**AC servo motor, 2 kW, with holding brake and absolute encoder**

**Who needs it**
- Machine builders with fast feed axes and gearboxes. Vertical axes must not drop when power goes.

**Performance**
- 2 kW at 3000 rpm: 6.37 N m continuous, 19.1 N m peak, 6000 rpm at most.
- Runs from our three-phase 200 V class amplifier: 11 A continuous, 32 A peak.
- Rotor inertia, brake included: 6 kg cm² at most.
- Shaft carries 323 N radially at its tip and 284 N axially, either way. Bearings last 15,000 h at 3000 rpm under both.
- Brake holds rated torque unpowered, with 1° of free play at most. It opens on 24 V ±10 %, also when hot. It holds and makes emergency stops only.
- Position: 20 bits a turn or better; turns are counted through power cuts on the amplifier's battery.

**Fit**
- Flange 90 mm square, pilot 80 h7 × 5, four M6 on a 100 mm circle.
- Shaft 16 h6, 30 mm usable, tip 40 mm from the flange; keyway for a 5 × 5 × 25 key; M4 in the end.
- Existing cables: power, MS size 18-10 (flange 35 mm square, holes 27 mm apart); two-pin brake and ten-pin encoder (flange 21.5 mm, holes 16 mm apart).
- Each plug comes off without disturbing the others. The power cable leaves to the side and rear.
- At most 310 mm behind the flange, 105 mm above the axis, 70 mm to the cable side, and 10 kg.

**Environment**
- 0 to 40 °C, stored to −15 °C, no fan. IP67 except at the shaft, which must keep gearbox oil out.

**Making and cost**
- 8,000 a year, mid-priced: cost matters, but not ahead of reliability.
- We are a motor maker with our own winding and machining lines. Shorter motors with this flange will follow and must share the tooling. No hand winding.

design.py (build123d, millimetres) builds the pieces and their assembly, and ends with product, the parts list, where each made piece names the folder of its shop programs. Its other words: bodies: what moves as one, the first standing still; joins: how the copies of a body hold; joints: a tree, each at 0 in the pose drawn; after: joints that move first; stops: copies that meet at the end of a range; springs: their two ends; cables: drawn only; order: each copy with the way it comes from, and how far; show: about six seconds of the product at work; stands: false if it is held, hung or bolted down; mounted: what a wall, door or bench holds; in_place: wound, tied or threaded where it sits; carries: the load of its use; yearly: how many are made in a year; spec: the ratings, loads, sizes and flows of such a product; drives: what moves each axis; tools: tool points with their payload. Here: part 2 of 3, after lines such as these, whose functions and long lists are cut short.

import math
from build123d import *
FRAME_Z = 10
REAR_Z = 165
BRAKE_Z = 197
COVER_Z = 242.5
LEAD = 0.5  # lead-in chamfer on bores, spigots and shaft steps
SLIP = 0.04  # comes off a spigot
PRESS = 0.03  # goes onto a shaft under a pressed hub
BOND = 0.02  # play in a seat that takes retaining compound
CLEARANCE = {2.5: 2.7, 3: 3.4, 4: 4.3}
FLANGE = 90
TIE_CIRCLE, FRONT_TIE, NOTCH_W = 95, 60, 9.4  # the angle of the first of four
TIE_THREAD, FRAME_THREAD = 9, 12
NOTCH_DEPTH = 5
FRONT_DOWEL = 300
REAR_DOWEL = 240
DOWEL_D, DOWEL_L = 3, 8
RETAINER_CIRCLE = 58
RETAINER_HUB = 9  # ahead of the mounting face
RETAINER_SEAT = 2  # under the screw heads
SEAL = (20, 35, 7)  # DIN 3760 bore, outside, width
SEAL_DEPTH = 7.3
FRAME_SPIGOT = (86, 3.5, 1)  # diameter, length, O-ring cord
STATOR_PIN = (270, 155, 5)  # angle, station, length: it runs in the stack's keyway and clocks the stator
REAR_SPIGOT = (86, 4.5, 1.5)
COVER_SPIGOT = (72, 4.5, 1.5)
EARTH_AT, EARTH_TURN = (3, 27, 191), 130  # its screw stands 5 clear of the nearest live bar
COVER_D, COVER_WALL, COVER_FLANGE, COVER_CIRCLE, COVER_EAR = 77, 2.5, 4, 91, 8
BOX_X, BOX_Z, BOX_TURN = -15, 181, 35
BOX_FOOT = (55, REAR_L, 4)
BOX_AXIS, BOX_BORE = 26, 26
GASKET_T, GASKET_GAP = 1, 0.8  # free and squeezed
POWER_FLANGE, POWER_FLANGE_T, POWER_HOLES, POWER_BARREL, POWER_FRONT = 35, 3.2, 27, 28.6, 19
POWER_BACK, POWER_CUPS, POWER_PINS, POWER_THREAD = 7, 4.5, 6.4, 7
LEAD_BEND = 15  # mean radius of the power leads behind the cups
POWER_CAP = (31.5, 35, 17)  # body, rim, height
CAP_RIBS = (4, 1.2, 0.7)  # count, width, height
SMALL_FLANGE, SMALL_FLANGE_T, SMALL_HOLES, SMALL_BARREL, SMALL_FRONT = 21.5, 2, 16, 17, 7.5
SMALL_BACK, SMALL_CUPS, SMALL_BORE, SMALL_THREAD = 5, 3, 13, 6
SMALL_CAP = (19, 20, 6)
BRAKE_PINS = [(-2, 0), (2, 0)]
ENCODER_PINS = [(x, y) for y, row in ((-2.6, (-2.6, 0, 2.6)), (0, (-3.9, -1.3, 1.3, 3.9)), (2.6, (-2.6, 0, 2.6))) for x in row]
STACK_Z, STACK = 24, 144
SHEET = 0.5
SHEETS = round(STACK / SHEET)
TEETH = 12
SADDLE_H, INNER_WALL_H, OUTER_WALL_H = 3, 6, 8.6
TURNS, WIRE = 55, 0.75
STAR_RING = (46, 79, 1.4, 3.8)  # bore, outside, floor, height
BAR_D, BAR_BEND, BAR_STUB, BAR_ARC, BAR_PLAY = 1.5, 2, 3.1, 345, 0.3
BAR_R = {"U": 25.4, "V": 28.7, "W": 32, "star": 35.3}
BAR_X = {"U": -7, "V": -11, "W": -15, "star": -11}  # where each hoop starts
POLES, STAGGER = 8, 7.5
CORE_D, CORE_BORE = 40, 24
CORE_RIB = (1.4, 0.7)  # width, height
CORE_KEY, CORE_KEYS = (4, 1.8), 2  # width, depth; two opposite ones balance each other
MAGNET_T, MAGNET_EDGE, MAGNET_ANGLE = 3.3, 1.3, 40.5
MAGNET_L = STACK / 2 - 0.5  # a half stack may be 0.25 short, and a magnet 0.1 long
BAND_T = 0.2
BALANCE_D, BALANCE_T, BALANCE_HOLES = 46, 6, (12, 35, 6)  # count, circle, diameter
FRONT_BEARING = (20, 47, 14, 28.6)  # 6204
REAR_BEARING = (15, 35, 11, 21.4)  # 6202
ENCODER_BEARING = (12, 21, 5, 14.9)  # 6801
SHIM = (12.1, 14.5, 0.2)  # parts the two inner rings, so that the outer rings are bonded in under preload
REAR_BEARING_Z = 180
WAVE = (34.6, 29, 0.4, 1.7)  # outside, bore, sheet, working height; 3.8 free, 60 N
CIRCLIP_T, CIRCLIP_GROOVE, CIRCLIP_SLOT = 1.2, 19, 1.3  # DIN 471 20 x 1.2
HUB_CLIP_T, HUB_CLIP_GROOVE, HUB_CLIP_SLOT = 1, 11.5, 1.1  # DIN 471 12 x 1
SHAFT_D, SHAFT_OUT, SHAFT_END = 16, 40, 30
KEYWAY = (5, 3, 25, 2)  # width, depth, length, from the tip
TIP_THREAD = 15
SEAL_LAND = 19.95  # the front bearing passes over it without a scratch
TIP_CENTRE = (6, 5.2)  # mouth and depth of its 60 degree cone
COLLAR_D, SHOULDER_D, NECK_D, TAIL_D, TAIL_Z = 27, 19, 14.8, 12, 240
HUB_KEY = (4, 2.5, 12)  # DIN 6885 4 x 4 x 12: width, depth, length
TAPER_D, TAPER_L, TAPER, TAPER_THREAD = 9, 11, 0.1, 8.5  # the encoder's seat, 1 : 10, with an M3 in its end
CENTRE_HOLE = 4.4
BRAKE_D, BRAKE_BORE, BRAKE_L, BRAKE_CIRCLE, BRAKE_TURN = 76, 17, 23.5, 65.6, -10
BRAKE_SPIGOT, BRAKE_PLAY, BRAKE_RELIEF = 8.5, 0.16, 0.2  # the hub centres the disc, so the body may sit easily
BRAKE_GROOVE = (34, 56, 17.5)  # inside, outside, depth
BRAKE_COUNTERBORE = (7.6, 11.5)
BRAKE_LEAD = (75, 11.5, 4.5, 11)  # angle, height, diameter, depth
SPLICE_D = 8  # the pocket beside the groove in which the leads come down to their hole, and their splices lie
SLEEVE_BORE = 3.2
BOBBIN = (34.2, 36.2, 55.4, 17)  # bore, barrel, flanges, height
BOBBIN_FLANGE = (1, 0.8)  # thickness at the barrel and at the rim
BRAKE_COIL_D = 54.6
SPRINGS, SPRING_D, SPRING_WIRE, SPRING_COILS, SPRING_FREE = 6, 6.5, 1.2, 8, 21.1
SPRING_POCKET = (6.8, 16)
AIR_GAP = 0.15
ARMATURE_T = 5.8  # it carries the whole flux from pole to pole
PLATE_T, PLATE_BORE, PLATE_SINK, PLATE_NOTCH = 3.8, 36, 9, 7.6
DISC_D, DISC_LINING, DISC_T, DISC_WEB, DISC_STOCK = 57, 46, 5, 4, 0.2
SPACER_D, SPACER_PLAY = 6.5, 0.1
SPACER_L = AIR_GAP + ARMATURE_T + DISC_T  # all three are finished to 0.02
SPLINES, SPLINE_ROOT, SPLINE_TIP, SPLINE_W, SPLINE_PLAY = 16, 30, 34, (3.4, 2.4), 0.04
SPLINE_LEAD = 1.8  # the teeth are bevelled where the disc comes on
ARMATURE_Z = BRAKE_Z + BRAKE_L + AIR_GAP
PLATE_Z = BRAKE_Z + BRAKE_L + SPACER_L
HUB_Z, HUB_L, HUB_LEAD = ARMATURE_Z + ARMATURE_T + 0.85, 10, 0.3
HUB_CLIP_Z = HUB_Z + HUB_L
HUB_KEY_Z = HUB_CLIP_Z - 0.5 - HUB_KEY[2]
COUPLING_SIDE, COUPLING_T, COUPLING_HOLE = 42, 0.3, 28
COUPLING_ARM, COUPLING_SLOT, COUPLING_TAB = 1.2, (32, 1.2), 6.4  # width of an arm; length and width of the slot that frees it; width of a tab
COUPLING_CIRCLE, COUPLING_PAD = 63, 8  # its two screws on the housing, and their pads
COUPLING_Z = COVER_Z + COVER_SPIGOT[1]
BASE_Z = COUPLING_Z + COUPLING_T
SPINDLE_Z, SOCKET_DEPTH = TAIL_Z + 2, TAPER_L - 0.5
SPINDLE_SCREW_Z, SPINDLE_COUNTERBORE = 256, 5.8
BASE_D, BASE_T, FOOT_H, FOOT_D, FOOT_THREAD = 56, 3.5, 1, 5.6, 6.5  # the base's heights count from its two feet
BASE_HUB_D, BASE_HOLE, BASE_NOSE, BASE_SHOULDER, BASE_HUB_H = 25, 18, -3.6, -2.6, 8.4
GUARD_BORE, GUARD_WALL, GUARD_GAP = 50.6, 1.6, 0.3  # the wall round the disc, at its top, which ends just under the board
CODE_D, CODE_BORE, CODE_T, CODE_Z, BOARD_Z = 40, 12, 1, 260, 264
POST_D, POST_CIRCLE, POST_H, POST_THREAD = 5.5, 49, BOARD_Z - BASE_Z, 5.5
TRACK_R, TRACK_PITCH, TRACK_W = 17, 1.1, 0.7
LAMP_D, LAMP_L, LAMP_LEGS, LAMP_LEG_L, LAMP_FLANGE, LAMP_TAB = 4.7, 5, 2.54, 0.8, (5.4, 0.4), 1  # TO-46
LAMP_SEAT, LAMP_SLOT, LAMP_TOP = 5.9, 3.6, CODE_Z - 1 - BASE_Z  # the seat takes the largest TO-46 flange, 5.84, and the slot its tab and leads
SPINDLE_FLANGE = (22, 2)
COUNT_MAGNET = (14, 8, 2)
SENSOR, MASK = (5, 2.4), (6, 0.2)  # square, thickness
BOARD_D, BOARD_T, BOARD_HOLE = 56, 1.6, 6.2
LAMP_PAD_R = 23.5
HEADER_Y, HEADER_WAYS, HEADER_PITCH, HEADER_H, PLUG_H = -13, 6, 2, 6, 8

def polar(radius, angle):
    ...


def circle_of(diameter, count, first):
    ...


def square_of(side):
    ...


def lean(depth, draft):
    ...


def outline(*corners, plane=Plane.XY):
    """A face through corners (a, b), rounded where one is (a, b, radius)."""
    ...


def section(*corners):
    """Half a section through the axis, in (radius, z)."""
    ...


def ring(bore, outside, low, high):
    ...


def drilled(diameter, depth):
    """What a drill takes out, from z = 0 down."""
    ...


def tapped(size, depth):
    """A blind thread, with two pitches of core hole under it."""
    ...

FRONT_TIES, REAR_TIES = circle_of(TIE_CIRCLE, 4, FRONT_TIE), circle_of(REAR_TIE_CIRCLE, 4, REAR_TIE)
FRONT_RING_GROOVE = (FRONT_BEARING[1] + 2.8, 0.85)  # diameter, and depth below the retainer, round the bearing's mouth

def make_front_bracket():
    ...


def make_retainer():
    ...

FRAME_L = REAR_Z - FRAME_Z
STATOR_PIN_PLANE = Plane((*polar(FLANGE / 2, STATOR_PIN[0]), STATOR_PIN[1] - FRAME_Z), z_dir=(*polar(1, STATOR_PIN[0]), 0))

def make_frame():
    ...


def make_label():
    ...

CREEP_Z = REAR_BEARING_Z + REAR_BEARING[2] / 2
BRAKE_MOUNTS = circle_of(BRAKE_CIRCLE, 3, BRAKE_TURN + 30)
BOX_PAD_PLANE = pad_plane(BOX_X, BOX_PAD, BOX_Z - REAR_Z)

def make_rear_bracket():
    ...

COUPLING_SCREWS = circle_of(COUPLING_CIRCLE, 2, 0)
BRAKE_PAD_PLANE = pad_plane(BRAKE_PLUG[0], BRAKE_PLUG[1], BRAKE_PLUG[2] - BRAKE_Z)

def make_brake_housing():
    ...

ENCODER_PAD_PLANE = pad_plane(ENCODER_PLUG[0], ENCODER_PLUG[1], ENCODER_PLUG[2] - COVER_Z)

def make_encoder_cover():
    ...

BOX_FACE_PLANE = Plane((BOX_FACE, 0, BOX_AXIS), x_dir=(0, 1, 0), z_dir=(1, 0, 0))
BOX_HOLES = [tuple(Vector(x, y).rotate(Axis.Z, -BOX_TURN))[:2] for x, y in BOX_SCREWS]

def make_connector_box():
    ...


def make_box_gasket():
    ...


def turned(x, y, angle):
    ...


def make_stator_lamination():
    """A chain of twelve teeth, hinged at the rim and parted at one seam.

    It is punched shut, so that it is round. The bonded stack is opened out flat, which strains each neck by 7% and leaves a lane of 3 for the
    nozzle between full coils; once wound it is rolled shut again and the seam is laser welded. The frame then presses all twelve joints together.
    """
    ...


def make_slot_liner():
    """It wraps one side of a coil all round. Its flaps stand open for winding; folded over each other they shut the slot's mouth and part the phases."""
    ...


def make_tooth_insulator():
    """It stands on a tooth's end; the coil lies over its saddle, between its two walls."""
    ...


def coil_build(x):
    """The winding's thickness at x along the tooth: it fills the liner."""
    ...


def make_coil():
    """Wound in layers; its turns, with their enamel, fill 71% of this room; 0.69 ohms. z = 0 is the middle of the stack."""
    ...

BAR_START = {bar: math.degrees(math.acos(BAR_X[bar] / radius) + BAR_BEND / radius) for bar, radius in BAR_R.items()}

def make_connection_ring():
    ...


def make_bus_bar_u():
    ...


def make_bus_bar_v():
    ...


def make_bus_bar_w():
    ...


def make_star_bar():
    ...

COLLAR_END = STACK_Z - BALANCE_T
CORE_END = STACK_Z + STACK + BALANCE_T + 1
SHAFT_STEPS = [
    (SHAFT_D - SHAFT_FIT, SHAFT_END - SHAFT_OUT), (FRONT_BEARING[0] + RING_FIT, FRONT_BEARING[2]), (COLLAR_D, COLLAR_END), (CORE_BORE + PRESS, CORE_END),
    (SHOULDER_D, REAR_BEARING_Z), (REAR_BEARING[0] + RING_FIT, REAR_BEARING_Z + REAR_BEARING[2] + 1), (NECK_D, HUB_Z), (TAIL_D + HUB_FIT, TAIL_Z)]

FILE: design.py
SHAFT_TAIL = TAIL_Z + TAPER_L


def taper_radius(z):
    return (TAPER_D - TAPER * (z - TAIL_Z)) / 2


TAPER_CONTOUR = [(TAPER_D / 2, TAIL_Z), (taper_radius(SHAFT_TAIL - LEAD), SHAFT_TAIL - LEAD), (taper_radius(SHAFT_TAIL) - LEAD, SHAFT_TAIL)]


def stepped(start, steps):
    """The contour of a stepped shaft, with a chamfer on the larger step at each shoulder."""
    points = [(steps[0][0] / 2 - LEAD, start), (steps[0][0] / 2, start + LEAD)]
    for (this, z), (following, _) in zip(steps, steps[1:]):
        edge = min(LEAD, abs(following - this) / 2)
        if following > this:
            points += [(this / 2, z), (following / 2 - edge, z), (following / 2, z + edge)]
        else:
            points += [(this / 2, z - edge), (this / 2 - edge, z), (following / 2, z)]
    points += [(steps[-1][0] / 2, steps[-1][1] - LEAD), (steps[-1][0] / 2 - LEAD, steps[-1][1])]
    return [point for k, point in enumerate(points) if k == 0 or math.dist(point, points[k - 1]) > 0.001]


def make_shaft():
    """Its keyways face +x, and the core's second one -x. It is balanced with a half key in the output keyway."""
    with BuildPart() as shaft:
        revolve(section((0, -SHAFT_OUT), *stepped(-SHAFT_OUT, SHAFT_STEPS), *TAPER_CONTOUR, (0, SHAFT_TAIL)), Axis.Z)
        revolve(ring(SEAL_LAND, COLLAR_D, SHAFT_END - SHAFT_OUT, -CIRCLIP_SLOT), Axis.Z, mode=Mode.SUBTRACT)
        revolve(ring(CIRCLIP_GROOVE, COLLAR_D, -CIRCLIP_SLOT, 0), Axis.Z, mode=Mode.SUBTRACT)
        revolve(ring(HUB_CLIP_GROOVE, COLLAR_D, HUB_CLIP_Z, HUB_CLIP_Z + HUB_CLIP_SLOT), Axis.Z, mode=Mode.SUBTRACT)
        with Locations((0, 0, -SHAFT_OUT)):
            add(tapped(4, TIP_THREAD), rotation=(180, 0, 0), mode=Mode.SUBTRACT)
            Cone(TIP_CENTRE[0] / 2, 0, TIP_CENTRE[1], align=(Align.CENTER, Align.CENTER, Align.MIN), mode=Mode.SUBTRACT)
        with Locations((0, 0, SHAFT_TAIL)):
            add(tapped(3, TAPER_THREAD), mode=Mode.SUBTRACT)
            Cone(0, CENTRE_HOLE / 2, lean(CENTRE_HOLE / 2, 60), align=(Align.CENTER, Align.CENTER, Align.MAX), mode=Mode.SUBTRACT)
        for side, floor, width, first, last in SHAFT_KEYWAYS:
            with BuildSketch(Plane.YZ.offset(side * floor)):
                with Locations((0, (first + last) / 2)):
                    SlotOverall(last - first, width, rotation=90)
            extrude(amount=side * COLLAR_D / 2, mode=Mode.SUBTRACT)
    return shaft.part


# Side, height of the floor, width, from, to
SHAFT_KEYWAYS = [
    (1, SHAFT_D / 2 - KEYWAY[1], KEYWAY[0], KEYWAY[3] - SHAFT_OUT, KEYWAY[3] + KEYWAY[2] - SHAFT_OUT),
    (1, TAIL_D / 2 - HUB_KEY[1], HUB_KEY[0], HUB_KEY_Z, HUB_KEY_Z + HUB_KEY[2]),
    *[(side, CORE_BORE / 2 - CORE_KEY[1], CORE_KEY[0], COLLAR_END + 2, CORE_END + 3) for side in (1, -1)]]


def make_rotor_lamination():
    """Its key tabs stand half the stagger off a pole, so a stack that is turned over is staggered against the other."""
    with BuildPart() as lamination:
        with BuildSketch():
            Circle(CORE_D / 2)
            with PolarLocations(CORE_D / 2, POLES, (360 / POLES + STAGGER) / 2):
                Rectangle(2 * CORE_RIB[1], CORE_RIB[0])
            Circle(CORE_BORE / 2, mode=Mode.SUBTRACT)
            with PolarLocations(CORE_BORE / 2, CORE_KEYS):
                Rectangle(2 * (CORE_KEY[1] - 0.3), CORE_KEY[0] - 0.1)
        extrude(amount=SHEET)
    return lamination.part


def make_magnet():
    inner, half = CORE_D / 2, MAGNET_ANGLE / 2
    with BuildPart() as magnet:
        with BuildSketch():
            with BuildLine():
                ThreePointArc(polar(inner, -half), (inner, 0), polar(inner, half))
                Line(polar(inner, half), polar(inner + MAGNET_EDGE, half))
                ThreePointArc(polar(inner + MAGNET_EDGE, half), (inner + MAGNET_T, 0), polar(inner + MAGNET_EDGE, -half))
                Line(polar(inner + MAGNET_EDGE, -half), polar(inner, -half))
            make_face()
        extrude(amount=MAGNET_L)
    return magnet.part


def tube(bore, outside, length):
    with BuildPart() as piece:
        revolve(ring(bore, outside, 0, length), Axis.Z)
    return piece.part


def make_band():
    return tube(CORE_D + 2 * MAGNET_T, CORE_D + 2 * MAGNET_T + 2 * BAND_T, STACK)


def make_balance_ring():
    """Its holes take the balancing putty: six full ones on one side correct 28 g mm, where G2.5 at 6000 rpm leaves 4.5 to each ring."""
    with BuildPart() as disc:
        revolve(ring(CORE_BORE, BALANCE_D, 0, BALANCE_T), Axis.Z)
        chamfer(disc.edges().filter_by(GeomType.CIRCLE), LEAD)
        with PolarLocations(BALANCE_HOLES[1] / 2, BALANCE_HOLES[0], 180 / BALANCE_HOLES[0]):
            Hole(BALANCE_HOLES[2] / 2)
    return disc.part


# ---------------------------------------------------------------- brake

SPRING_SEATS = circle_of(BRAKE_CIRCLE, SPRINGS, 0)
MOUNT_SEATS = circle_of(BRAKE_CIRCLE, 3, 30)
SPACER_SEATS = circle_of(BRAKE_CIRCLE, 3, 90)
BRAKE_LEAD_PLANE = Plane((*polar(BRAKE_D / 2, BRAKE_LEAD[0]), BRAKE_LEAD[1]), z_dir=(*polar(1, BRAKE_LEAD[0]), 0))
BRAKE_FLOOR = BRAKE_L - BRAKE_GROOVE[2]
SPLICE_AT = polar(BRAKE_GROOVE[1] / 2, BRAKE_LEAD[0])


def make_brake_body():
    spigot, rim = (BRAKE_D - BRAKE_PLAY) / 2, BRAKE_D / 2 - BRAKE_RELIEF
    with BuildPart() as body:
        revolve(section((BRAKE_BORE / 2, 0), (spigot, 0), (spigot, BRAKE_SPIGOT), (rim, BRAKE_SPIGOT + LEAD), (rim, BRAKE_L), (BRAKE_BORE / 2, BRAKE_L)), Axis.Z)
        ends = body.edges().filter_by(GeomType.CIRCLE).group_by(Axis.Z)
        chamfer(ends[0] + ends[-1], LEAD)
        revolve(ring(*BRAKE_GROOVE[:2], BRAKE_FLOOR, BRAKE_L), Axis.Z, mode=Mode.SUBTRACT)
        with Locations(Plane.XY.offset(BRAKE_L)):
            with Locations(SPLICE_AT):
                Hole(SPLICE_D / 2, BRAKE_GROOVE[2])
            with Locations(SPRING_SEATS):
                Hole(SPRING_POCKET[0] / 2, SPRING_POCKET[1])
            with Locations(MOUNT_SEATS):
                CounterBoreHole(CLEARANCE[4] / 2, BRAKE_COUNTERBORE[0] / 2, BRAKE_COUNTERBORE[1])
            with Locations(SPACER_SEATS):
                add(tapped(4, TIE_THREAD), mode=Mode.SUBTRACT)
        with Locations(BRAKE_LEAD_PLANE):
            add(drilled(*BRAKE_LEAD[2:]), mode=Mode.SUBTRACT)
    return body.part


def winding_room(diameter):
    """The section between the bobbin's flanges, from its barrel out to a diameter."""
    (_, barrel, rim, height), (root, edge) = BOBBIN, BOBBIN_FLANGE
    flange = root + (edge - root) * (diameter - barrel) / (rim - barrel)
    return section((barrel / 2, root), (diameter / 2, flange), (diameter / 2, height - flange), (barrel / 2, height - root))


def make_brake_bobbin():
    """It centres on the inner pole, and keeps the winding off the steel."""
    bore, _, rim, height = BOBBIN
    with BuildPart() as bobbin:
        revolve(section((bore / 2, height), (bore / 2 + lean(height, 0.6), 0), (rim / 2, 0), (rim / 2, height)), Axis.Z)
        revolve(winding_room(rim), Axis.Z, mode=Mode.SUBTRACT)
    return bobbin.part


def make_brake_coil():
    """1310 turns, 49 ohms: 11.8 W at 24 V."""
    with BuildPart() as coil:
        revolve(winding_room(BRAKE_COIL_D), Axis.Z)
    return coil.part


def make_brake_potting():
    with BuildPart() as resin:
        with BuildSketch():
            Circle(BRAKE_GROOVE[1] / 2)
            with Locations(SPLICE_AT):
                Circle(SPLICE_D / 2)
            Circle(BRAKE_COIL_D / 2, mode=Mode.SUBTRACT)
        extrude(amount=BOBBIN[3])
        add(make_brake_bobbin(), mode=Mode.SUBTRACT)
        with Locations(Pos(0, 0, -BRAKE_FLOOR) * BRAKE_LEAD_PLANE.location):
            add(drilled(*BRAKE_LEAD[2:]), mode=Mode.SUBTRACT)
    return resin.part


def make_lead_sleeve():
    return tube(SLEEVE_BORE, BRAKE_LEAD[2], BRAKE_LEAD[3])


def make_brake_spring():
    return tube(SPRING_D - 2 * SPRING_WIRE, SPRING_D, SPRING_POCKET[1] + AIR_GAP)


def brake_plate(bore, notched=False):
    """Through the fixed plate's three notches a fixture holds the armature down until the plate is screwed on."""
    with BuildSketch() as blank:
        Circle(BRAKE_D / 2)
        Circle(bore / 2, mode=Mode.SUBTRACT)
        if notched:
            with PolarLocations(BRAKE_CIRCLE / 2 + 5, 3, 30):
                SlotCenterToCenter(10, PLATE_NOTCH, mode=Mode.SUBTRACT)
    return blank.sketch


def make_armature():
    with BuildPart() as armature:
        extrude(brake_plate(BRAKE_BORE), amount=ARMATURE_T)
        with Locations(SPACER_SEATS):
            Hole((SPACER_D + SPACER_PLAY) / 2)
    return armature.part


def make_fixed_plate():
    with BuildPart() as plate:
        extrude(brake_plate(PLATE_BORE, notched=True), amount=PLATE_T)
        with Locations([(x, y, PLATE_T) for x, y in SPACER_SEATS]):
            CounterSinkHole(CLEARANCE[4] / 2, PLATE_SINK / 2, counter_sink_angle=90)
    return plate.part


def make_brake_spacer():
    return tube(CLEARANCE[4], SPACER_D, SPACER_L)


def spline(play):
    """Straight-sided splines; play widens them for the disc."""
    root, tip, corners = SPLINE_ROOT / 2 + play, SPLINE_TIP / 2 + play, []
    foot, crest = [width / 2 + play for width in SPLINE_W]
    for k in range(SPLINES):
        for x, y in ((root, -foot), (tip, -crest), (tip, crest), (root, foot)):
            corners.append((*turned(x, y, 360 * k / SPLINES), 0.3))
    return outline(*corners)


def disc_moulding():
    """Its bore is bevelled at both mouths, so that the teeth broached in it have a lead-in."""
    web, lining, rim, low, high = (DISC_T - DISC_WEB) / 2, DISC_LINING / 2, DISC_D / 2, -DISC_STOCK, DISC_T + DISC_STOCK
    bore, mouth = SPLINE_ROOT / 2 - DISC_STOCK, SPLINE_ROOT / 2 + LEAD
    with BuildPart() as disc:
        revolve(section(
            (mouth, web), (lining - web, web), (lining + DISC_STOCK, low), (rim - 0.1, low), (rim, DISC_T / 2), (rim - 0.1, high),
            (lining + DISC_STOCK, high), (lining - web, DISC_T - web), (mouth, DISC_T - web), (bore, DISC_T - web - mouth + bore), (bore, web + mouth - bore)), Axis.Z)
    return disc.part


def make_friction_disc():
    with BuildPart() as disc:
        add(disc_moulding())
        split(bisect_by=Plane.XY, keep=Keep.TOP)
        split(bisect_by=Plane.XY.offset(DISC_T), keep=Keep.BOTTOM)
        extrude(spline(SPLINE_PLAY), amount=DISC_T, mode=Mode.SUBTRACT)
    return disc.part


HUB_BEVEL = [(SPLINE_ROOT / 2 - LEAD, HUB_L), (SPLINE_TIP / 2 + LEAD, HUB_L - SPLINE_LEAD)]


def hub_blank(bore):
    with BuildPart() as hub:
        extrude(spline(0), amount=HUB_L)
        Hole(bore / 2)
        with BuildSketch():
            RectangleRounded(TAIL_D / 2 + 1.8, HUB_KEY[0] + BOND, 0.2, align=(Align.MIN, Align.CENTER))
        extrude(amount=HUB_L, mode=Mode.SUBTRACT)
    return hub.part


def make_brake_hub():
    with BuildPart() as hub:
        add(hub_blank(TAIL_D))
        revolve(section(*HUB_BEVEL, (HUB_BEVEL[1][0], HUB_L)), Axis.Z, mode=Mode.SUBTRACT)
        Cone(TAIL_D / 2 + HUB_LEAD, TAIL_D / 2 - 1, HUB_LEAD + 1, align=(Align.CENTER, Align.CENTER, Align.MIN), mode=Mode.SUBTRACT)
    return hub.part


# ---------------------------------------------------------------- encoder

POSTS, FEET = circle_of(POST_CIRCLE, 3, 30), circle_of(POST_CIRCLE, 2, 90)
COUPLING_SLOT_R = COUPLING_SIDE / 2 - COUPLING_ARM - COUPLING_SLOT[1] / 2


def make_coupling():
    """The encoder rides on the shaft's taper, and this leaf keeps its base from turning. Nothing slides, so it has no backlash.

    Two arms along y are screwed to the housing and two along x to the base. Each is stiff along itself and gives across:
    the leaf follows 0.05 of run-out and 0.5 of end play, and lets little of the brake's heat through.
    """
    with BuildPart() as leaf:
        with BuildSketch() as flat:
            RectangleRounded(COUPLING_SIDE, COUPLING_SIDE, 2)
            SlotCenterToCenter(COUPLING_CIRCLE, COUPLING_TAB)
            SlotCenterToCenter(POST_CIRCLE, COUPLING_TAB, rotation=90)
            fillet([corner for corner in flat.vertices() if math.dist(sorted((abs(corner.X), abs(corner.Y))), (COUPLING_TAB / 2, COUPLING_SIDE / 2)) < 0.01], 0.8)
            Circle(COUPLING_HOLE / 2, mode=Mode.SUBTRACT)
            with PolarLocations(COUPLING_SLOT_R, 4):
                SlotOverall(*COUPLING_SLOT, rotation=90, mode=Mode.SUBTRACT)
            with Locations(COUPLING_SCREWS):
                Circle(CLEARANCE[3] / 2, mode=Mode.SUBTRACT)
            with Locations(FEET):
                Circle(CLEARANCE[2.5] / 2, mode=Mode.SUBTRACT)
        extrude(amount=COUPLING_T)
    return leaf.part


BASE_BEARINGS = [BASE_Z + BASE_SHOULDER + k * (ENCODER_BEARING[2] + SHIM[2]) for k in (0, 1)]
SPINDLE_STEPS = [(diameter, z - SPINDLE_Z) for diameter, z in (
    (ENCODER_BEARING[0] - BOND, BASE_BEARINGS[1] + ENCODER_BEARING[2]), (SHIM[1], CODE_Z - SPINDLE_FLANGE[1]), (SPINDLE_FLANGE[0], CODE_Z),
    (CODE_BORE - SLIP, CODE_Z + CODE_T), (COUNT_MAGNET[1] - SLIP, CODE_Z + CODE_T + COUNT_MAGNET[2]))]
SOCKET_CONTOUR = [(taper_radius(SPINDLE_Z) + 0.3, 0), (taper_radius(SPINDLE_Z + 0.3), 0.3), (taper_radius(SPINDLE_Z + SOCKET_DEPTH), SOCKET_DEPTH)]


def make_encoder_spindle():
    """Its screw draws it onto the shaft's taper, which then holds 4 N m."""
    length = SPINDLE_STEPS[-1][1]
    with BuildPart() as spindle:
        revolve(section(*stepped(0, SPINDLE_STEPS), (0, length), (0, SOCKET_DEPTH), *SOCKET_CONTOUR[::-1]), Axis.Z)
        with Locations((0, 0, length)):
            CounterBoreHole(CLEARANCE[3] / 2, SPINDLE_COUNTERBORE / 2, SPINDLE_Z + length - SPINDLE_SCREW_Z)
    return spindle.part


BASE_BORE_CONTOUR = [(ENCODER_BEARING[1] / 2 + LEAD, BASE_HUB_H), ((ENCODER_BEARING[1] + BOND) / 2, BASE_HUB_H - LEAD), ((ENCODER_BEARING[1] + BOND) / 2, BASE_SHOULDER), (BASE_HOLE / 2 - 0.3, BASE_SHOULDER)]
BASE_RIM = BASE_D / 2 + 0.5  # as cast


def base_casting():
    """A cup, which the board closes: no lead can reach the disc."""
    hub, guard, top = BASE_HUB_D / 2, GUARD_BORE / 2, POST_H - GUARD_GAP
    with BuildPart() as casting:
        revolve(section(
            (BASE_HOLE / 2 - 0.2, BASE_NOSE), (hub, BASE_NOSE), (hub + 0.3, FOOT_H, 0.5), (BASE_RIM, FOOT_H), (BASE_RIM - 0.2, BASE_T),
            (guard + GUARD_WALL + 0.35, BASE_T, 0.5), (guard + GUARD_WALL, top), (guard, top), (guard - 0.6, BASE_T, 0.5),
            (hub + 0.3, BASE_T, 1), (hub, BASE_HUB_H), (ENCODER_BEARING[1] / 2 - 0.2, BASE_HUB_H), (ENCODER_BEARING[1] / 2 - 0.7, BASE_SHOULDER + 0.4), (BASE_HOLE / 2, BASE_SHOULDER + 0.4)), Axis.Z)
        for places, height in ((POSTS, POST_H + 0.4), (FEET[:1], FOOT_THREAD + 3)):
            with BuildSketch(Plane.XY.offset(BASE_T - 1)):
                with Locations(places):
                    Circle(POST_D / 2 + 0.4)
            extrude(amount=height - BASE_T + 1, taper=1.3)
        with BuildSketch(Plane.XY.offset(FOOT_H)):
            with Locations(FEET):
                Circle(FOOT_D / 2)
        extrude(amount=-FOOT_H - 0.4, taper=5)
        # the lamp's tower, tied to the hub and slit for the lamp's tab and leads
        with BuildSketch(Plane.XY.offset(BASE_T - 1)):
            with Locations((TRACK_R, 0)):
                Circle(LAMP_SEAT / 2 + 1.6)
        extrude(amount=LAMP_TOP - BASE_T + 1, taper=1.5)
        with BuildSketch(Plane.XY.offset(BASE_T - 1)):
            with Locations((hub - 1.5, 0)):
                Rectangle(TRACK_R - hub, LAMP_SEAT + 1.5, align=(Align.MIN, Align.CENTER))
        extrude(amount=BASE_HUB_H - BASE_T + 1, taper=1.5)
        with BuildSketch(Plane.XY.offset(LAMP_TOP)):
            with Locations((TRACK_R + 2.5, 0)):
                SlotCenterToCenter(5, LAMP_SLOT + 0.4)
        extrude(amount=BASE_T - LAMP_TOP, taper=1.5, mode=Mode.SUBTRACT)
    return casting.part


def make_encoder_base():
    with BuildPart() as base:
        add(base_casting())
        revolve(ring(COUPLING_HOLE, BASE_D, -1, 0), Axis.Z, mode=Mode.SUBTRACT)
        revolve(ring(BASE_D, BASE_D + 4, 0, POST_H), Axis.Z, mode=Mode.SUBTRACT)
        revolve(section(*BASE_BORE_CONTOUR, (0, BASE_SHOULDER), (0, BASE_HUB_H)), Axis.Z, mode=Mode.SUBTRACT)
        split(bisect_by=Plane.XY.offset(POST_H), keep=Keep.BOTTOM)
        with Locations(FEET):
            add(tapped(2.5, FOOT_THREAD), rotation=(180, 0, 0), mode=Mode.SUBTRACT)
        with Locations([(x, y, POST_H) for x, y in POSTS]):
            add(tapped(2.5, POST_THREAD), mode=Mode.SUBTRACT)
        with Locations((TRACK_R, 0, LAMP_TOP)):
            Hole(LAMP_SEAT / 2, LAMP_L)
    return base.part


def make_code_disc():
    """Chrome on glass: the main track between its two vernier tracks."""
    with BuildPart() as disc:
        revolve(ring(CODE_BORE, CODE_D, 0, CODE_T), Axis.Z)
        for k in (-1, 0, 1):
            middle = 2 * (TRACK_R + k * TRACK_PITCH)
            revolve(ring(middle - TRACK_W, middle + TRACK_W, CODE_T - 0.05, CODE_T), Axis.Z, mode=Mode.SUBTRACT)
    return disc.part


MASK_WINDOWS = [(k * TRACK_PITCH, 0) for k in (-1, 0, 1)]
MASK_WINDOW_L = 3


def make_mask():
    """It keeps the light of each track on its own row of the sensor."""
    with BuildPart() as mask:
        with BuildSketch():
            RectangleRounded(MASK[0], MASK[0], 0.5)
            with Locations(MASK_WINDOWS):
                SlotOverall(MASK_WINDOW_L, TRACK_W, rotation=90, mode=Mode.SUBTRACT)
        extrude(amount=MASK[1])
    return mask.part


def make_light_sensor():
    with BuildPart() as sensor:
        Box(SENSOR[0], SENSOR[0], SENSOR[1], align=(Align.CENTER, Align.CENTER, Align.MAX))
    return sensor.part


LAMP_PINS = circle_of(LAMP_LEGS, 2, 45)


def make_lamp():
    flange, thickness = LAMP_FLANGE
    with BuildPart() as lamp:
        revolve(section((0, 0), (flange / 2, 0), (flange / 2, thickness), (LAMP_D / 2, thickness), (LAMP_D / 2, LAMP_L, 1.5), (0, LAMP_L)), Axis.Z)
        Box(flange / 2 + LAMP_TAB, LAMP_TAB, thickness, align=(Align.MIN, Align.CENTER, Align.MIN))
        with Locations(LAMP_PINS):
            Cylinder(0.22, LAMP_LEG_L, align=(Align.CENTER, Align.CENTER, Align.MAX))
    return lamp.part


def make_count_magnet():
    return tube(COUNT_MAGNET[1], COUNT_MAGNET[0], COUNT_MAGNET[2])


def board_outline():
    with BuildSketch() as shape:
        Circle(BOARD_D / 2)
        Circle(BOARD_HOLE / 2, mode=Mode.SUBTRACT)  # the spindle's screw goes in here
    return shape.sketch


def make_encoder_board():
    with BuildPart() as board:
        extrude(board_outline(), amount=BOARD_T)
        with Locations(POSTS):
            Hole(CLEARANCE[2.5] / 2)
    return board.part


HEADER_L = (HEADER_WAYS - 1) * HEADER_PITCH + 3.9
HEADER_PINS = [(k - (HEADER_WAYS - 1) / 2) * HEADER_PITCH for k in range(HEADER_WAYS)]


def plug_body(play, height):
    """The JST PH plug below its grip, with its key."""
    with BuildPart() as body:
        Box(HEADER_L - 1.1 + play, 3.4 + play, height, align=(Align.CENTER, Align.CENTER, Align.MIN))
        Box(HEADER_L - 5 + play, 2.25 + play, height, align=(Align.CENTER, Align.MAX, Align.MIN))
    return body.part


def make_header():
    with BuildPart() as header:
        Box(HEADER_L, 4.5, HEADER_H, align=(Align.CENTER, Align.CENTER, Align.MIN))
        with Locations((0, 0, 1.2)):
            add(plug_body(0, HEADER_H), mode=Mode.SUBTRACT)
    return header.part


def make_plug():
    with BuildPart() as plug:
        with Locations((0, 0, 1.2)):
            add(plug_body(PRESS, HEADER_H - 1.2))
        with Locations((0, 0, HEADER_H)):
            Box(HEADER_L, 4.5, PLUG_H - HEADER_H, align=(Align.CENTER, Align.CENTER, Align.MIN))
    return plug.part


# ---------------------------------------------------------------- receptacles, caps and their gaskets

def flange_plate(side, holes, hole):
    with BuildSketch() as plate:
        RectangleRounded(side, side, (side - holes) / 2)
        with Locations(square_of(holes)):
            Circle(hole / 2, mode=Mode.SUBTRACT)
    return plate.sketch


def receptacle(side, thickness, holes, hole, barrel, front, body, back, cups, pins, pin):
    """z = 0 is the flange's underside; keyed barrel and pins above, body and solder cups below."""
    with BuildPart() as socket:
        extrude(flange_plate(side, holes, hole), amount=thickness)
        top = thickness + front
        revolve(section((0, -back), (body / 2, -back), (body / 2, 0), (barrel / 2, 0), (barrel / 2, top - LEAD), (barrel / 2 - LEAD, top), (barrel / 2 - 2, top), (barrel / 2 - 2, thickness + 2), (0, thickness + 2)), Axis.Z)
        with Locations((0, barrel / 2 - 2, thickness)):
            Box(1.6, 1.6, front - 1, align=(Align.CENTER, Align.CENTER, Align.MIN))
        with Locations([(x, y, -back - cups) for x, y in pins]):
            Cylinder(pin / 2, back + cups + top - 3, align=(Align.CENTER, Align.CENTER, Align.MIN))
    return socket.part


def make_power_receptacle():
    return receptacle(POWER_FLANGE, POWER_FLANGE_T, POWER_HOLES, 3.2, POWER_BARREL, POWER_FRONT, BOX_BORE - 0.5, POWER_BACK, POWER_CUPS, square_of(POWER_PINS), 2.4)


def small_receptacle(pins, pin):
    return receptacle(SMALL_FLANGE, SMALL_FLANGE_T, SMALL_HOLES, CLEARANCE[2.5], SMALL_BARREL, SMALL_FRONT, SMALL_BORE - 0.5, SMALL_BACK, SMALL_CUPS, pins, pin)


def make_brake_receptacle():
    return small_receptacle(BRAKE_PINS, 1.6)


def make_encoder_receptacle():
    return small_receptacle(ENCODER_PINS, 1)


def flange_gasket(side, holes, hole, bore):
    with BuildPart() as gasket:
        extrude(flange_plate(side, holes, hole), amount=GASKET_T)
        Hole(bore / 2)
    return gasket.part


def make_power_gasket():
    return flange_gasket(POWER_FLANGE - 1, POWER_HOLES, 3.2, BOX_BORE + 0.5)


def make_small_gasket():
    return flange_gasket(SMALL_FLANGE, SMALL_HOLES, CLEARANCE[2.5], SMALL_BORE + 1)


def cap(barrel, body, rim, height):
    """z = 0 lies on the barrel's end."""
    with BuildPart() as piece:
        revolve(section((0, 0), (barrel / 2, 0), (barrel / 2, 1 - height), (body / 2, 1 - height), (body / 2, -1.5), (rim / 2, -1.5), (rim / 2, 1, 0.8), (0, 1)), Axis.Z)
    return piece.part


def make_power_cap():
    (body, _, height), (count, width, proud) = POWER_CAP, CAP_RIBS
    with BuildPart() as piece:
        add(cap(POWER_BARREL - 0.05, *POWER_CAP))
        with PolarLocations(body / 2, count, 45):
            Box(2 * proud, width, height - 1, align=(Align.CENTER, Align.CENTER, Align.MAX))
    return piece.part


def make_small_cap():
    return cap(SMALL_BARREL - 0.05, *SMALL_CAP)


# ---------------------------------------------------------------- standard parts

def ball_track(bore, outside, width, play):
    """The room that the balls sweep."""
    with BuildPart() as track:
        with Locations((0, 0, width / 2)):
            Torus((bore + outside) / 4, (outside - bore) / 7.5 + play)
    return track.part


def inner_ring(bore, outside, width, over):
    with BuildPart() as piece:
        revolve(ring(bore, over, 0, width), Axis.Z)
        chamfer(piece.edges().filter_by(GeomType.CIRCLE).group_by(SortBy.RADIUS)[0], 0.3)
        add(ball_track(bore, outside, width, 0.02), mode=Mode.SUBTRACT)
    return piece.part


def outer_ring(bore, outside, width, over):
    """With its balls and its two seals, which stand back from the faces."""
    inner, race, rim = over / 2 + 0.15, outside / 2 - (outside - bore) / 8, outside / 2
    with BuildPart() as piece:
        revolve(section((inner, 0.2), (race, 0.2), (race, 0), (rim - 0.3, 0), (rim, 0.3), (rim, width - 0.3), (rim - 0.3, width), (race, width), (race, width - 0.2), (inner, width - 0.2)), Axis.Z)
        add(ball_track(bore, outside, width, 0))
    return piece.part


def make_front_inner_ring():
    return inner_ring(*FRONT_BEARING)


def make_front_outer_ring():
    return outer_ring(*FRONT_BEARING)


def make_rear_inner_ring():
    return inner_ring(*REAR_BEARING)


def make_rear_outer_ring():
    return outer_ring(*REAR_BEARING)


def make_encoder_inner_ring():
    return inner_ring(*ENCODER_BEARING)


def make_encoder_outer_ring():
    return outer_ring(*ENCODER_BEARING)


def make_shim():
    return tube(*SHIM)


def make_oil_seal():
    """Its open side, with the garter spring, is at +z and faces the gearbox."""
    shaft, room, width = SEAL[0] / 2, (SEAL[1] - SEAL[0]) / 2, SEAL[2]
    case = [(0.93, 0), (1, 0.1), (1, 0.9), (0.93, 1), (0.76, 1), (0.72, 0.95), (0.72, 0.28)]
    lip = [(0.3, 0.28), (0.25, 0.42), (0.3, 0.56), (0.3, 0.76), (0.36, 0.8), (0.36, 0.88), (0.3, 0.95), (0.23, 0.95), (-0.01, 0.72), (0.205, 0.28), (0.22, 0)]
    with BuildPart() as seal:
        revolve(section(*[(shaft + a * room, b * width) for a, b in case], *[(shaft + a * width, b * width) for a, b in lip]), Axis.Z)
        with Locations((0, 0, 0.66 * width)):
            Torus(shaft + 0.34 * width, 0.07 * width)
    return seal.part


def make_wave_washer():
    outside, bore, sheet, height = WAVE
    wave = (height - sheet) / 2
    rims = [Edge.make_spline([(*polar(diameter / 2, a), wave + wave * math.cos(math.radians(3 * a))) for a in range(0, 360, 10)], periodic=True) for diameter in (bore, outside)]
    with BuildPart() as washer:
        extrude(Face.make_surface_from_curves(*rims), amount=sheet, dir=(0, 0, 1))
    return washer.part


def circlip(groove, thickness, lug, back, gap, hole):
    """DIN 471, sprung into its groove."""
    inner, across = groove / 2, (gap + lug) / 2
    with BuildPart() as clip:
        with BuildSketch() as flat:
            with Locations((0, 0.2 * back)):
                Circle(inner + 0.8 * back)
            with Locations((-across, -0.6 * inner), (across, -0.6 * inner)):
                Rectangle(lug, inner + lug, align=(Align.CENTER, Align.MAX))
            Circle(inner + lug, mode=Mode.INTERSECT)
            Circle(inner, mode=Mode.SUBTRACT)
            Rectangle(gap, inner + 2 * lug, align=(Align.CENTER, Align.MAX), mode=Mode.SUBTRACT)
            fillet(flat.vertices(), 0.15 * back)
            with Locations([(side * across, -math.sqrt((inner + lug / 2) ** 2 - across**2)) for side in (-1, 1)]):
                Circle(hole / 2, mode=Mode.SUBTRACT)
        extrude(amount=thickness)
    return clip.part


def make_circlip():
    return circlip(CIRCLIP_GROOVE, CIRCLIP_T, 4, 2.6, 3.6, 2)


def make_hub_circlip():
    return circlip(HUB_CLIP_GROOVE, HUB_CLIP_T, 3.3, 1.8, 3.3, 1.7)


def make_hub_key():
    with BuildPart() as key:
        with BuildSketch():
            SlotOverall(HUB_KEY[2], HUB_KEY[0])
        extrude(amount=HUB_KEY[0])
        chamfer(key.edges().group_by(Axis.Z)[0] + key.edges().group_by(Axis.Z)[-1], 0.2)
    return key.part

def dowel_pin(length):
    with BuildPart() as pin:
        Cylinder(DOWEL_D / 2, length, align=(Align.CENTER, Align.CENTER, Align.MIN))
        chamfer(pin.edges().filter_by(GeomType.CIRCLE), 0.3)
    return pin.part


def make_dowel():
    return dowel_pin(DOWEL_L)


def make_stator_pin():
    return dowel_pin(STATOR_PIN[2])


def o_ring(bore, cord):
    with BuildPart() as seal:
        Torus((bore + cord) / 2, cord / 2)
    return seal.part


O_RINGS = {"Retainer": (47.4, 1), "Frame": (84.2, 1), "Housing": (83.3, 1.5), "Cover": (69.3, 1.5), "Bearing": (34.8, 1.5)}  # as they lie in their seats


def make_retainer_o_ring():
    return o_ring(*O_RINGS["Retainer"])


def make_frame_o_ring():
    return o_ring(*O_RINGS["Frame"])


def make_housing_o_ring():
    return o_ring(*O_RINGS["Housing"])


def make_cover_o_ring():
    return o_ring(*O_RINGS["Cover"])


def make_bearing_o_ring():
    return o_ring(*O_RINGS["Bearing"])


LUG_L, LUG_T, LUG_TUBE = 14, 1.6, 4.2


def make_earth_lug():
    with BuildPart() as lug:
        with BuildSketch():
            Circle(4)
            Rectangle(4, 8, align=(Align.MIN, Align.CENTER))
            Circle(CLEARANCE[4] / 2, mode=Mode.SUBTRACT)
        extrude(amount=LUG_T)
        with BuildSketch(Plane.YZ.offset(4)):
            with Locations((0, LUG_T / 2)):
                RectangleRounded(8, LUG_T, 0.3)
        with BuildSketch(Plane.YZ.offset(LUG_L / 2)):
            with Locations((0, LUG_TUBE / 2)):
                RectangleRounded(LUG_TUBE, LUG_TUBE, LUG_TUBE / 2 - 0.02)
        loft()
        with BuildSketch(Plane.YZ.offset(LUG_L / 2)):
            with Locations((0, LUG_TUBE / 2)):
                Circle(LUG_TUBE / 2)
                Circle(1.3, mode=Mode.SUBTRACT)
        extrude(amount=LUG_L / 2)
    return lug.part


def shank(size, length):
    return [(size / 2, -length + 0.12 * size), (0.38 * size, -length), (0, -length)]


def cap_screw(size, length):
    """ISO 4762."""
    head, key = {3: (5.5, 2.5), 4: (7, 3)}[size]
    with BuildPart() as screw:
        revolve(section((0, size), (head / 2 - 0.1 * size, size), (head / 2, 0.9 * size), (head / 2, 0), (size / 2, 0), *shank(size, length)), Axis.Z)
        with BuildSketch(Plane.XY.offset(size)):
            RegularPolygon(key / 2, 6, major_radius=False)
        extrude(amount=-0.55 * size, mode=Mode.SUBTRACT)
    return screw.part


def pan_screw(length):
    """ISO 7045 M2.5."""
    with BuildPart() as screw:
        revolve(section((0, 2.1), (2.5, 2.1, 1.2), (2.5, 0), (1.25, 0), *shank(2.5, length)), Axis.Z)
        with BuildSketch(Plane.XY.offset(2.1)):
            Rectangle(2.7, 0.6)
            Rectangle(0.6, 2.7)
        extrude(amount=-1.2, mode=Mode.SUBTRACT)
    return screw.part


def make_housing_screw():
    return cap_screw(4, 12)


def make_frame_screw():
    return cap_screw(4, 16)


def make_spindle_screw():
    return cap_screw(3, 12)


def make_tie_screw():
    return cap_screw(4, 80)


def make_brake_screw():
    return cap_screw(4, 20)


def make_earth_screw():
    return cap_screw(4, 8)


def make_short_screw():
    return cap_screw(3, 8)


def make_box_screw():
    return cap_screw(3, 10)


def make_receptacle_screw():
    return pan_screw(8)


def make_board_screw():
    return pan_screw(6)


def make_plate_screw():
    """ISO 10642 M4x20."""
    with BuildPart() as screw:
        revolve(section((0, 0), (4.48, 0), (2, -2.48), *shank(4, 20)), Axis.Z)
        with BuildSketch():
            RegularPolygon(1.25, 6, major_radius=False)
        extrude(amount=-1.8, mode=Mode.SUBTRACT)
    return screw.part


WASHER_T = 0.5
LOCK_WASHER = {3: (3.1, 6.2, 0.8), 4: (4.1, 7.6, 0.9)}  # DIN 127 B: bore, outside, thickness


def make_washer():
    return tube(3.2, 7, WASHER_T)


def lock_washer(bore, outside, thickness):
    """Pressed flat, with its slanting split."""
    with BuildPart() as washer:
        revolve(ring(bore, outside, 0, thickness), Axis.Z)
        with Locations((outside / 2, 0, thickness / 2)):
            Box(outside - 1, 0.3, 4 * thickness, rotation=(30, 0, 0), mode=Mode.SUBTRACT)
    return washer.part


def make_box_lock_washer():
    return lock_washer(*LOCK_WASHER[3])


def make_large_lock_washer():
    return lock_washer(*LOCK_WASHER[4])


# ---------------------------------------------------------------- places

MOTOR = Plane((0, 0, FLANGE / 2), x_dir=(-1, 0, 0), z_dir=(0, 1, 0)).location
KEYWAY_TURN = -90


def at(z, x=0, y=0, turn=0, forward=False):
    """A place in the motor; forward turns the piece over, so that its +z points to the shaft's tip."""
    return MOTOR * Pos(x, y, z) * Rot(0, 0, turn) * Rot(180 * forward, 0, 0)


def spot(place, x=0, y=0, z=0):
    return list((place * Pos(x, y, z)).position)


def way(place, x, y, z):
    return list((place * Pos(x, y, z)).position - place.position)


BOX_SEAT = at(REAR_Z) * BOX_PAD_PLANE.location
BOX = BOX_SEAT * Rot(0, 0, BOX_TURN)
POWER = BOX * BOX_FACE_PLANE.location * Pos(0, 0, GASKET_GAP)
BRAKE_SOCKET = at(BRAKE_Z) * BRAKE_PAD_PLANE.location * Pos(0, 0, GASKET_GAP)
ENCODER_SOCKET = at(COVER_Z) * ENCODER_PAD_PLANE.location * Pos(0, 0, GASKET_GAP)
UNDER_FLANGE = Pos(0, 0, -(GASKET_GAP + GASKET_T) / 2)
BRAKE = at(BRAKE_Z, turn=BRAKE_TURN)
EARTH = at(EARTH_AT[2], *EARTH_AT[:2], turn=EARTH_TURN, forward=True)
HEADER = at(BOARD_Z + BOARD_T, 0, HEADER_Y)
STAR_RING_Z = STACK_Z + STACK + OUTER_WALL_H
BAR_Z = STAR_RING_Z + STAR_RING[2] + BAR_D / 2
BARS = {bar: at(BAR_Z, turn=start) for bar, start in BAR_START.items()}
TOOTH_ANGLES = [360 * k / TEETH for k in range(TEETH)]
MAGNET_PLACES = [at(STACK_Z + row * (STACK - MAGNET_L), turn=KEYWAY_TURN + (0.5 - row) * STAGGER + 360 * k / POLES) for row in (0, 1) for k in range(POLES)]


def copies(shape, places):
    return [place * shape for place in places]


if __name__ == "__main__":
    assembly = Compound(children=[
        at(FRAME_Z) * make_frame(),  # Frame-1
        at(0) * make_front_bracket(),  # Front bracket-1
        at(0, forward=True) * make_retainer(),  # Retainer-1
        at(REAR_Z) * make_rear_bracket(),  # Rear bracket-1
        at(BRAKE_Z) * make_brake_housing(),  # Brake housing-1
        at(COVER_Z) * make_encoder_cover(),  # Encoder cover-1
        BOX * make_connector_box(),  # Connector box-1
        BOX_SEAT * UNDER_FLANGE * make_box_gasket(),  # Box gasket-1
        at(FRAME_Z + FRAME_L / 2, -FLANGE / 2) * Rot(0, -90, 0) * make_label(),  # Rating label-1

        *copies(make_stator_lamination(), [at(STACK_Z + k * SHEET) for k in range(SHEETS)]),  # Stator lamination
        *copies(make_slot_liner(), [at(STACK_Z + STACK / 2, turn=a, forward=over) for over in (False, True) for a in TOOTH_ANGLES]),  # Slot liner
        *copies(make_tooth_insulator(), [at(z, turn=a, forward=z == STACK_Z) for z in (STACK_Z, STACK_Z + STACK) for a in TOOTH_ANGLES]),  # Tooth insulator
        *copies(make_coil(), [at(STACK_Z + STACK / 2, turn=a) for a in TOOTH_ANGLES]),  # Coil
        at(STAR_RING_Z) * make_connection_ring(),  # Connection ring-1
        BARS["U"] * make_bus_bar_u(),  # Bus bar U-1
        BARS["V"] * make_bus_bar_v(),  # Bus bar V-1
        BARS["W"] * make_bus_bar_w(),  # Bus bar W-1
        BARS["star"] * make_star_bar(),  # Star bar-1

        at(0, turn=KEYWAY_TURN) * make_shaft(),  # Shaft-1
        *copies(make_rotor_lamination(), [at(STACK_Z + (k + (over := k >= SHEETS / 2)) * SHEET, turn=KEYWAY_TURN, forward=over) for k in range(SHEETS)]),  # Rotor lamination
        *copies(make_magnet(), MAGNET_PLACES),  # Magnet
        at(STACK_Z) * make_band(),  # Magnet band-1
        *copies(make_balance_ring(), [at(STACK_Z, forward=True), at(STACK_Z + STACK)]),  # Balance ring
        at(0) * make_front_inner_ring(),  # Front bearing inner ring-1
        at(0) * make_front_outer_ring(),  # Front bearing outer ring-1
        at(REAR_BEARING_Z) * make_rear_inner_ring(),  # Rear bearing inner ring-1
        at(REAR_BEARING_Z) * make_rear_outer_ring(),  # Rear bearing outer ring-1
        at(-CIRCLIP_T) * make_circlip(),  # Circlip-1
        at(REAR_BEARING_Z + REAR_BEARING[2]) * make_wave_washer(),  # Wave washer-1
        at(SEAL_DEPTH - RETAINER_HUB, forward=True) * make_oil_seal(),  # Oil seal-1

        BRAKE * make_brake_body(),  # Brake body-1
        BRAKE * Pos(0, 0, BRAKE_FLOOR) * make_brake_bobbin(),  # Brake bobbin-1
        BRAKE * Pos(0, 0, BRAKE_FLOOR) * make_brake_coil(),  # Brake coil-1
        BRAKE * Pos(0, 0, BRAKE_FLOOR) * make_brake_potting(),  # Brake potting-1
        BRAKE * BRAKE_LEAD_PLANE.location * Pos(0, 0, 0.6 - BRAKE_LEAD[3]) * make_lead_sleeve(),  # Lead sleeve-1
        *copies(make_brake_spring(), [BRAKE * Pos(x, y, BRAKE_L - SPRING_POCKET[1]) for x, y in SPRING_SEATS]),  # Brake spring
        *copies(make_brake_spacer(), [BRAKE * Pos(x, y, BRAKE_L) for x, y in SPACER_SEATS]),  # Brake spacer
        at(ARMATURE_Z, turn=BRAKE_TURN) * make_armature(),  # Armature-1
        at(ARMATURE_Z + ARMATURE_T, turn=KEYWAY_TURN) * make_friction_disc(),  # Friction disc-1
        at(PLATE_Z, turn=BRAKE_TURN) * make_fixed_plate(),  # Fixed plate-1
        at(HUB_Z, turn=KEYWAY_TURN) * make_brake_hub(),  # Brake hub-1
        at(HUB_KEY_Z + HUB_KEY[2] / 2, turn=KEYWAY_TURN) * Pos(TAIL_D / 2 - HUB_KEY[1]) * Rot(0, 90, 0) * make_hub_key(),  # Hub key-1
        at(HUB_CLIP_Z, turn=180) * make_hub_circlip(),  # Hub circlip-1

        at(COUPLING_Z) * make_coupling(),  # Coupling-1
        at(SPINDLE_Z) * make_encoder_spindle(),  # Encoder spindle-1
        at(BASE_Z) * make_encoder_base(),  # Encoder base-1
        *copies(make_encoder_inner_ring(), [at(z) for z in BASE_BEARINGS]),  # Encoder bearing inner ring
        *copies(make_encoder_outer_ring(), [at(z) for z in BASE_BEARINGS]),  # Encoder bearing outer ring
        at(BASE_BEARINGS[1] - SHIM[2]) * make_shim(),  # Shim-1
        at(CODE_Z) * make_code_disc(),  # Code disc-1
        at(CODE_Z + CODE_T) * make_count_magnet(),  # Count magnet-1
        at(BASE_Z + LAMP_TOP - LAMP_L, TRACK_R) * make_lamp(),  # Encoder lamp-1
        at(BOARD_Z - SENSOR[1] - MASK[1], TRACK_R) * make_mask(),  # Encoder mask-1
        at(BOARD_Z, TRACK_R) * make_light_sensor(),  # Light sensor-1
        at(BOARD_Z) * make_encoder_board(),  # Encoder board-1
        HEADER * make_header(),  # Board header-1
        HEADER * make_plug(),  # Board plug-1

        POWER * make_power_receptacle(),  # Power receptacle-1
        BRAKE_SOCKET * make_brake_receptacle(),  # Brake receptacle-1
        ENCODER_SOCKET * make_encoder_receptacle(),  # Encoder receptacle-1
        POWER * UNDER_FLANGE * make_power_gasket(),  # Power gasket-1
        *copies(make_small_gasket(), [socket * UNDER_FLANGE for socket in (BRAKE_SOCKET, ENCODER_SOCKET)]),  # Small gasket
        POWER * Pos(0, 0, POWER_FLANGE_T + POWER_FRONT) * make_power_cap(),  # Power cap-1
        *copies(make_small_cap(), [socket * Pos(0, 0, SMALL_FLANGE_T + SMALL_FRONT) for socket in (BRAKE_SOCKET, ENCODER_SOCKET)]),  # Small cap
        EARTH * make_earth_lug(),  # Earth lug-1

        at(FRONT_RING_GROOVE[1] / 2) * make_retainer_o_ring(),  # Retainer O-ring-1
        *copies(make_frame_o_ring(), [at(FRAME_Z - FRAME_SPIGOT[1] / 2), at(REAR_Z + FRAME_SPIGOT[1] / 2)]),  # Frame O-ring
        at(BRAKE_Z + REAR_SPIGOT[1] / 2) * make_housing_o_ring(),  # Housing O-ring-1
        at(COVER_Z + COVER_SPIGOT[1] / 2) * make_cover_o_ring(),  # Cover O-ring-1
        at(CREEP_Z) * make_bearing_o_ring(),  # Bearing O-ring-1
        at(FRAME_Z) * STATOR_PIN_PLANE.location * Pos(0, 0, -STATOR_PIN[2]) * make_stator_pin(),  # Stator pin-1
        *copies(make_dowel(), [at(z - DOWEL_L / 2, *polar(TIE_CIRCLE / 2, a)) for z, a in ((FRAME_Z, FRONT_DOWEL), (REAR_Z, REAR_DOWEL), (BRAKE_Z, REAR_DOWEL))]),  # Dowel
        *copies(make_large_lock_washer(), [at(NOTCH_DEPTH, x, y, forward=True) for x, y in FRONT_TIES]),  # Frame lock washer
        *copies(make_frame_screw(), [at(NOTCH_DEPTH - LOCK_WASHER[4][2], x, y, forward=True) for x, y in FRONT_TIES]),  # Frame screw
        *copies(make_tie_screw(), [at(COVER_Z - NOTCH_DEPTH, x, y) for x, y in REAR_TIES]),  # Tie screw
        *copies(make_housing_screw(), [at(COVER_Z + COVER_FLANGE, x, y) for x, y in circle_of(COVER_CIRCLE, 4, 45)]),  # Cover screw
        *copies(make_short_screw(), [at(-RETAINER_SEAT, x, y, forward=True) for x, y in circle_of(RETAINER_CIRCLE, 4, 45)]),  # Retainer screw
        *copies(make_short_screw(), [at(BASE_Z, x, y) for x, y in COUPLING_SCREWS]),  # Encoder screw
        *copies(make_board_screw(), [at(COUPLING_Z, x, y, forward=True) for x, y in FEET]),  # Coupling screw
        at(SPINDLE_SCREW_Z) * make_spindle_screw(),  # Spindle screw-1
        *copies(make_board_screw(), [at(BOARD_Z + BOARD_T, x, y) for x, y in POSTS]),  # Board screw
        *copies(make_brake_screw(), [at(BRAKE_Z + BRAKE_L - BRAKE_COUNTERBORE[1], x, y) for x, y in BRAKE_MOUNTS]),  # Brake screw
        *copies(make_plate_screw(), [BRAKE * Pos(x, y, BRAKE_L + SPACER_L + PLATE_T - 0.02) for x, y in SPACER_SEATS]),  # Plate screw
        EARTH * Pos(0, 0, LUG_T) * make_large_lock_washer(),  # Earth lock washer-1
        EARTH * Pos(0, 0, LUG_T + LOCK_WASHER[4][2]) * make_earth_screw(),  # Earth screw-1
        *copies(make_washer(), [BOX * Pos(x, y, BOX_FOOT[2]) for x, y in BOX_HOLES]),  # Box washer
        *copies(make_box_lock_washer(), [BOX * Pos(x, y, BOX_FOOT[2] + WASHER_T) for x, y in BOX_HOLES]),  # Box lock washer
        *copies(make_box_screw(), [BOX * Pos(x, y, BOX_FOOT[2] + WASHER_T + LOCK_WASHER[3][2]) for x, y in BOX_HOLES]),  # Box screw
        *copies(make_box_screw(), [POWER * Pos(x, y, POWER_FLANGE_T) for x, y in square_of(POWER_HOLES)]),  # Power screw
        *copies(make_receptacle_screw(), [socket * Pos(x, y, SMALL_FLANGE_T) for socket in (BRAKE_SOCKET, ENCODER_SOCKET) for x, y in square_of(SMALL_HOLES)]),  # Receptacle screw
    ])


# ---------------------------------------------------------------- the product

def names(piece, count, first=1):
    return [f"{piece}-{k}" for k in range(first, first + count)]


def made(folder, material, finish, **more):
    return {"folder": folder, "material": material, "finish": finish, **more}


def bought(name, material, finish, grams, **more):
    return {"bought": name, "material": material, "finish": finish, "grams": grams, **more}


def put(names_, direction=None, travel=0):
    names_ = [names_] if isinstance(names_, str) else names_
    return {"put": names_, "from": direction, "travel": travel} if direction else {"put": names_}


def stacked(sheets):
    return [put(sheets[0]), *[put(sheet, REAR, 2) for sheet in sheets[1:]]]


def cable(diameter, finish, *points):
    """points: (place, position, direction)."""
    return {"d": diameter, "finish": finish, "through": [["stator", spot(place, *position), way(place, *direction)] for place, position, direction in points]}


def coil_lead(radius, angle):
    x, y = polar(radius, angle)
    top = STACK_Z + STACK + SADDLE_H + coil_build(radius) - 0.2
    return cable(WIRE, "copper", (MOTOR, (x, y, top), (0, 0, 1)), (MOTOR, (x, y, BAR_Z), (0, 0, 1)))


def power_lead(finish, pin, *start):
    """Up through the rear bracket, and round to its cup on the receptacle."""
    x, y, z = *[side * POWER_PINS / 2 for side in pin], -POWER_BACK - POWER_CUPS
    bend = LEAD_BEND + y
    return cable(2.6, finish, *start, (POWER, (x, y - bend, z - bend), (0, 1, 0)), (POWER, (x, y, z), (0, 0, 1)))


def stub_top(bar):
    return MOTOR, (BAR_X[bar], math.sqrt(BAR_R[bar] ** 2 - BAR_X[bar] ** 2) + BAR_D / 2, BAR_Z + BAR_BEND + BAR_STUB - 1), (0, 1, 0.2)


def brake_lead(finish, side):
    return cable(1.3, finish, (BRAKE, (*polar(BRAKE_COIL_D / 2, BRAKE_LEAD[0] + 1.4 * side), BRAKE_LEAD[1]), (*polar(1, BRAKE_LEAD[0]), 0)),
                 (BRAKE, (*polar(BRAKE_D / 2 - 1, BRAKE_LEAD[0] + 1.1 * side), BRAKE_LEAD[1]), (*polar(1, BRAKE_LEAD[0]), 0)),
                 (BRAKE_SOCKET, (*BRAKE_PINS[side > 0], -SMALL_BACK - SMALL_CUPS), (0, 0, 1)))


def encoder_lead(finish, x, pin):
    over = BOARD_Z + BOARD_T + PLUG_H + 3
    return cable(0.9, finish, (HEADER, (x, 0, PLUG_H), (0, 0, 1)), (MOTOR, (x, HEADER_Y + 3, over), (0, 1, 0)), (MOTOR, (x, 14, over - 0.5), (0, 1, -0.1)),
                 (ENCODER_SOCKET, (*ENCODER_PINS[pin], -SMALL_BACK - SMALL_CUPS), (0, 0, 1)))


def lamp_lead(finish, pin):
    x, y, pad = TRACK_R + pin[0], pin[1], math.copysign(LAMP_LEGS / 2, pin[1])
    foot, bend = BASE_Z + LAMP_TOP - LAMP_L - LAMP_LEG_L, 1.8
    return cable(0.6, finish, (MOTOR, (x, y, foot), (0, 0, -1)), (MOTOR, (x + bend, y, foot - bend), (1, 0, 0)), (MOTOR, (LAMP_PAD_R - bend, pad, foot - bend), (1, 0, 0)),
                 (MOTOR, (LAMP_PAD_R, pad, foot), (0, 0, 1)), (MOTOR, (LAMP_PAD_R, pad, BOARD_Z), (0, 0, 1)))


FRONT, REAR, UP, DOWN = [0, -1, 0], [0, 1, 0], [0, 0, 1], [0, 0, -1]
OUTWARD = way(POWER, 0, 0, 1)
STATOR_SHEETS, ROTOR_SHEETS = names("Stator lamination", SHEETS), names("Rotor lamination", SHEETS)
MAGNETS, COILS, INSULATORS, LINERS = names("Magnet", 2 * POLES), names("Coil", TEETH), names("Tooth insulator", 2 * TEETH), names("Slot liner", 2 * TEETH)
BAR_NAMES = ["Bus bar U-1", "Bus bar V-1", "Bus bar W-1", "Star bar-1"]
DIE_CAST, SILICON_STEEL = "aluminium A380", "electrical steel M400-50A"

product = {
    "name": "AC servo motor 2 kW with holding brake",
    "yearly": 8000,
    "pieces": {
        "Frame": made("frame", "aluminium 6063-T6", "#1c1e1e paint"),
        "Front bracket": made("front_bracket", DIE_CAST, "aluminium"),
        "Retainer": made("retainer", DIE_CAST, "aluminium"),
        "Rear bracket": made("rear_bracket", DIE_CAST, "#1c1e1e paint"),
        "Brake housing": made("brake_housing", DIE_CAST, "#1c1e1e paint"),
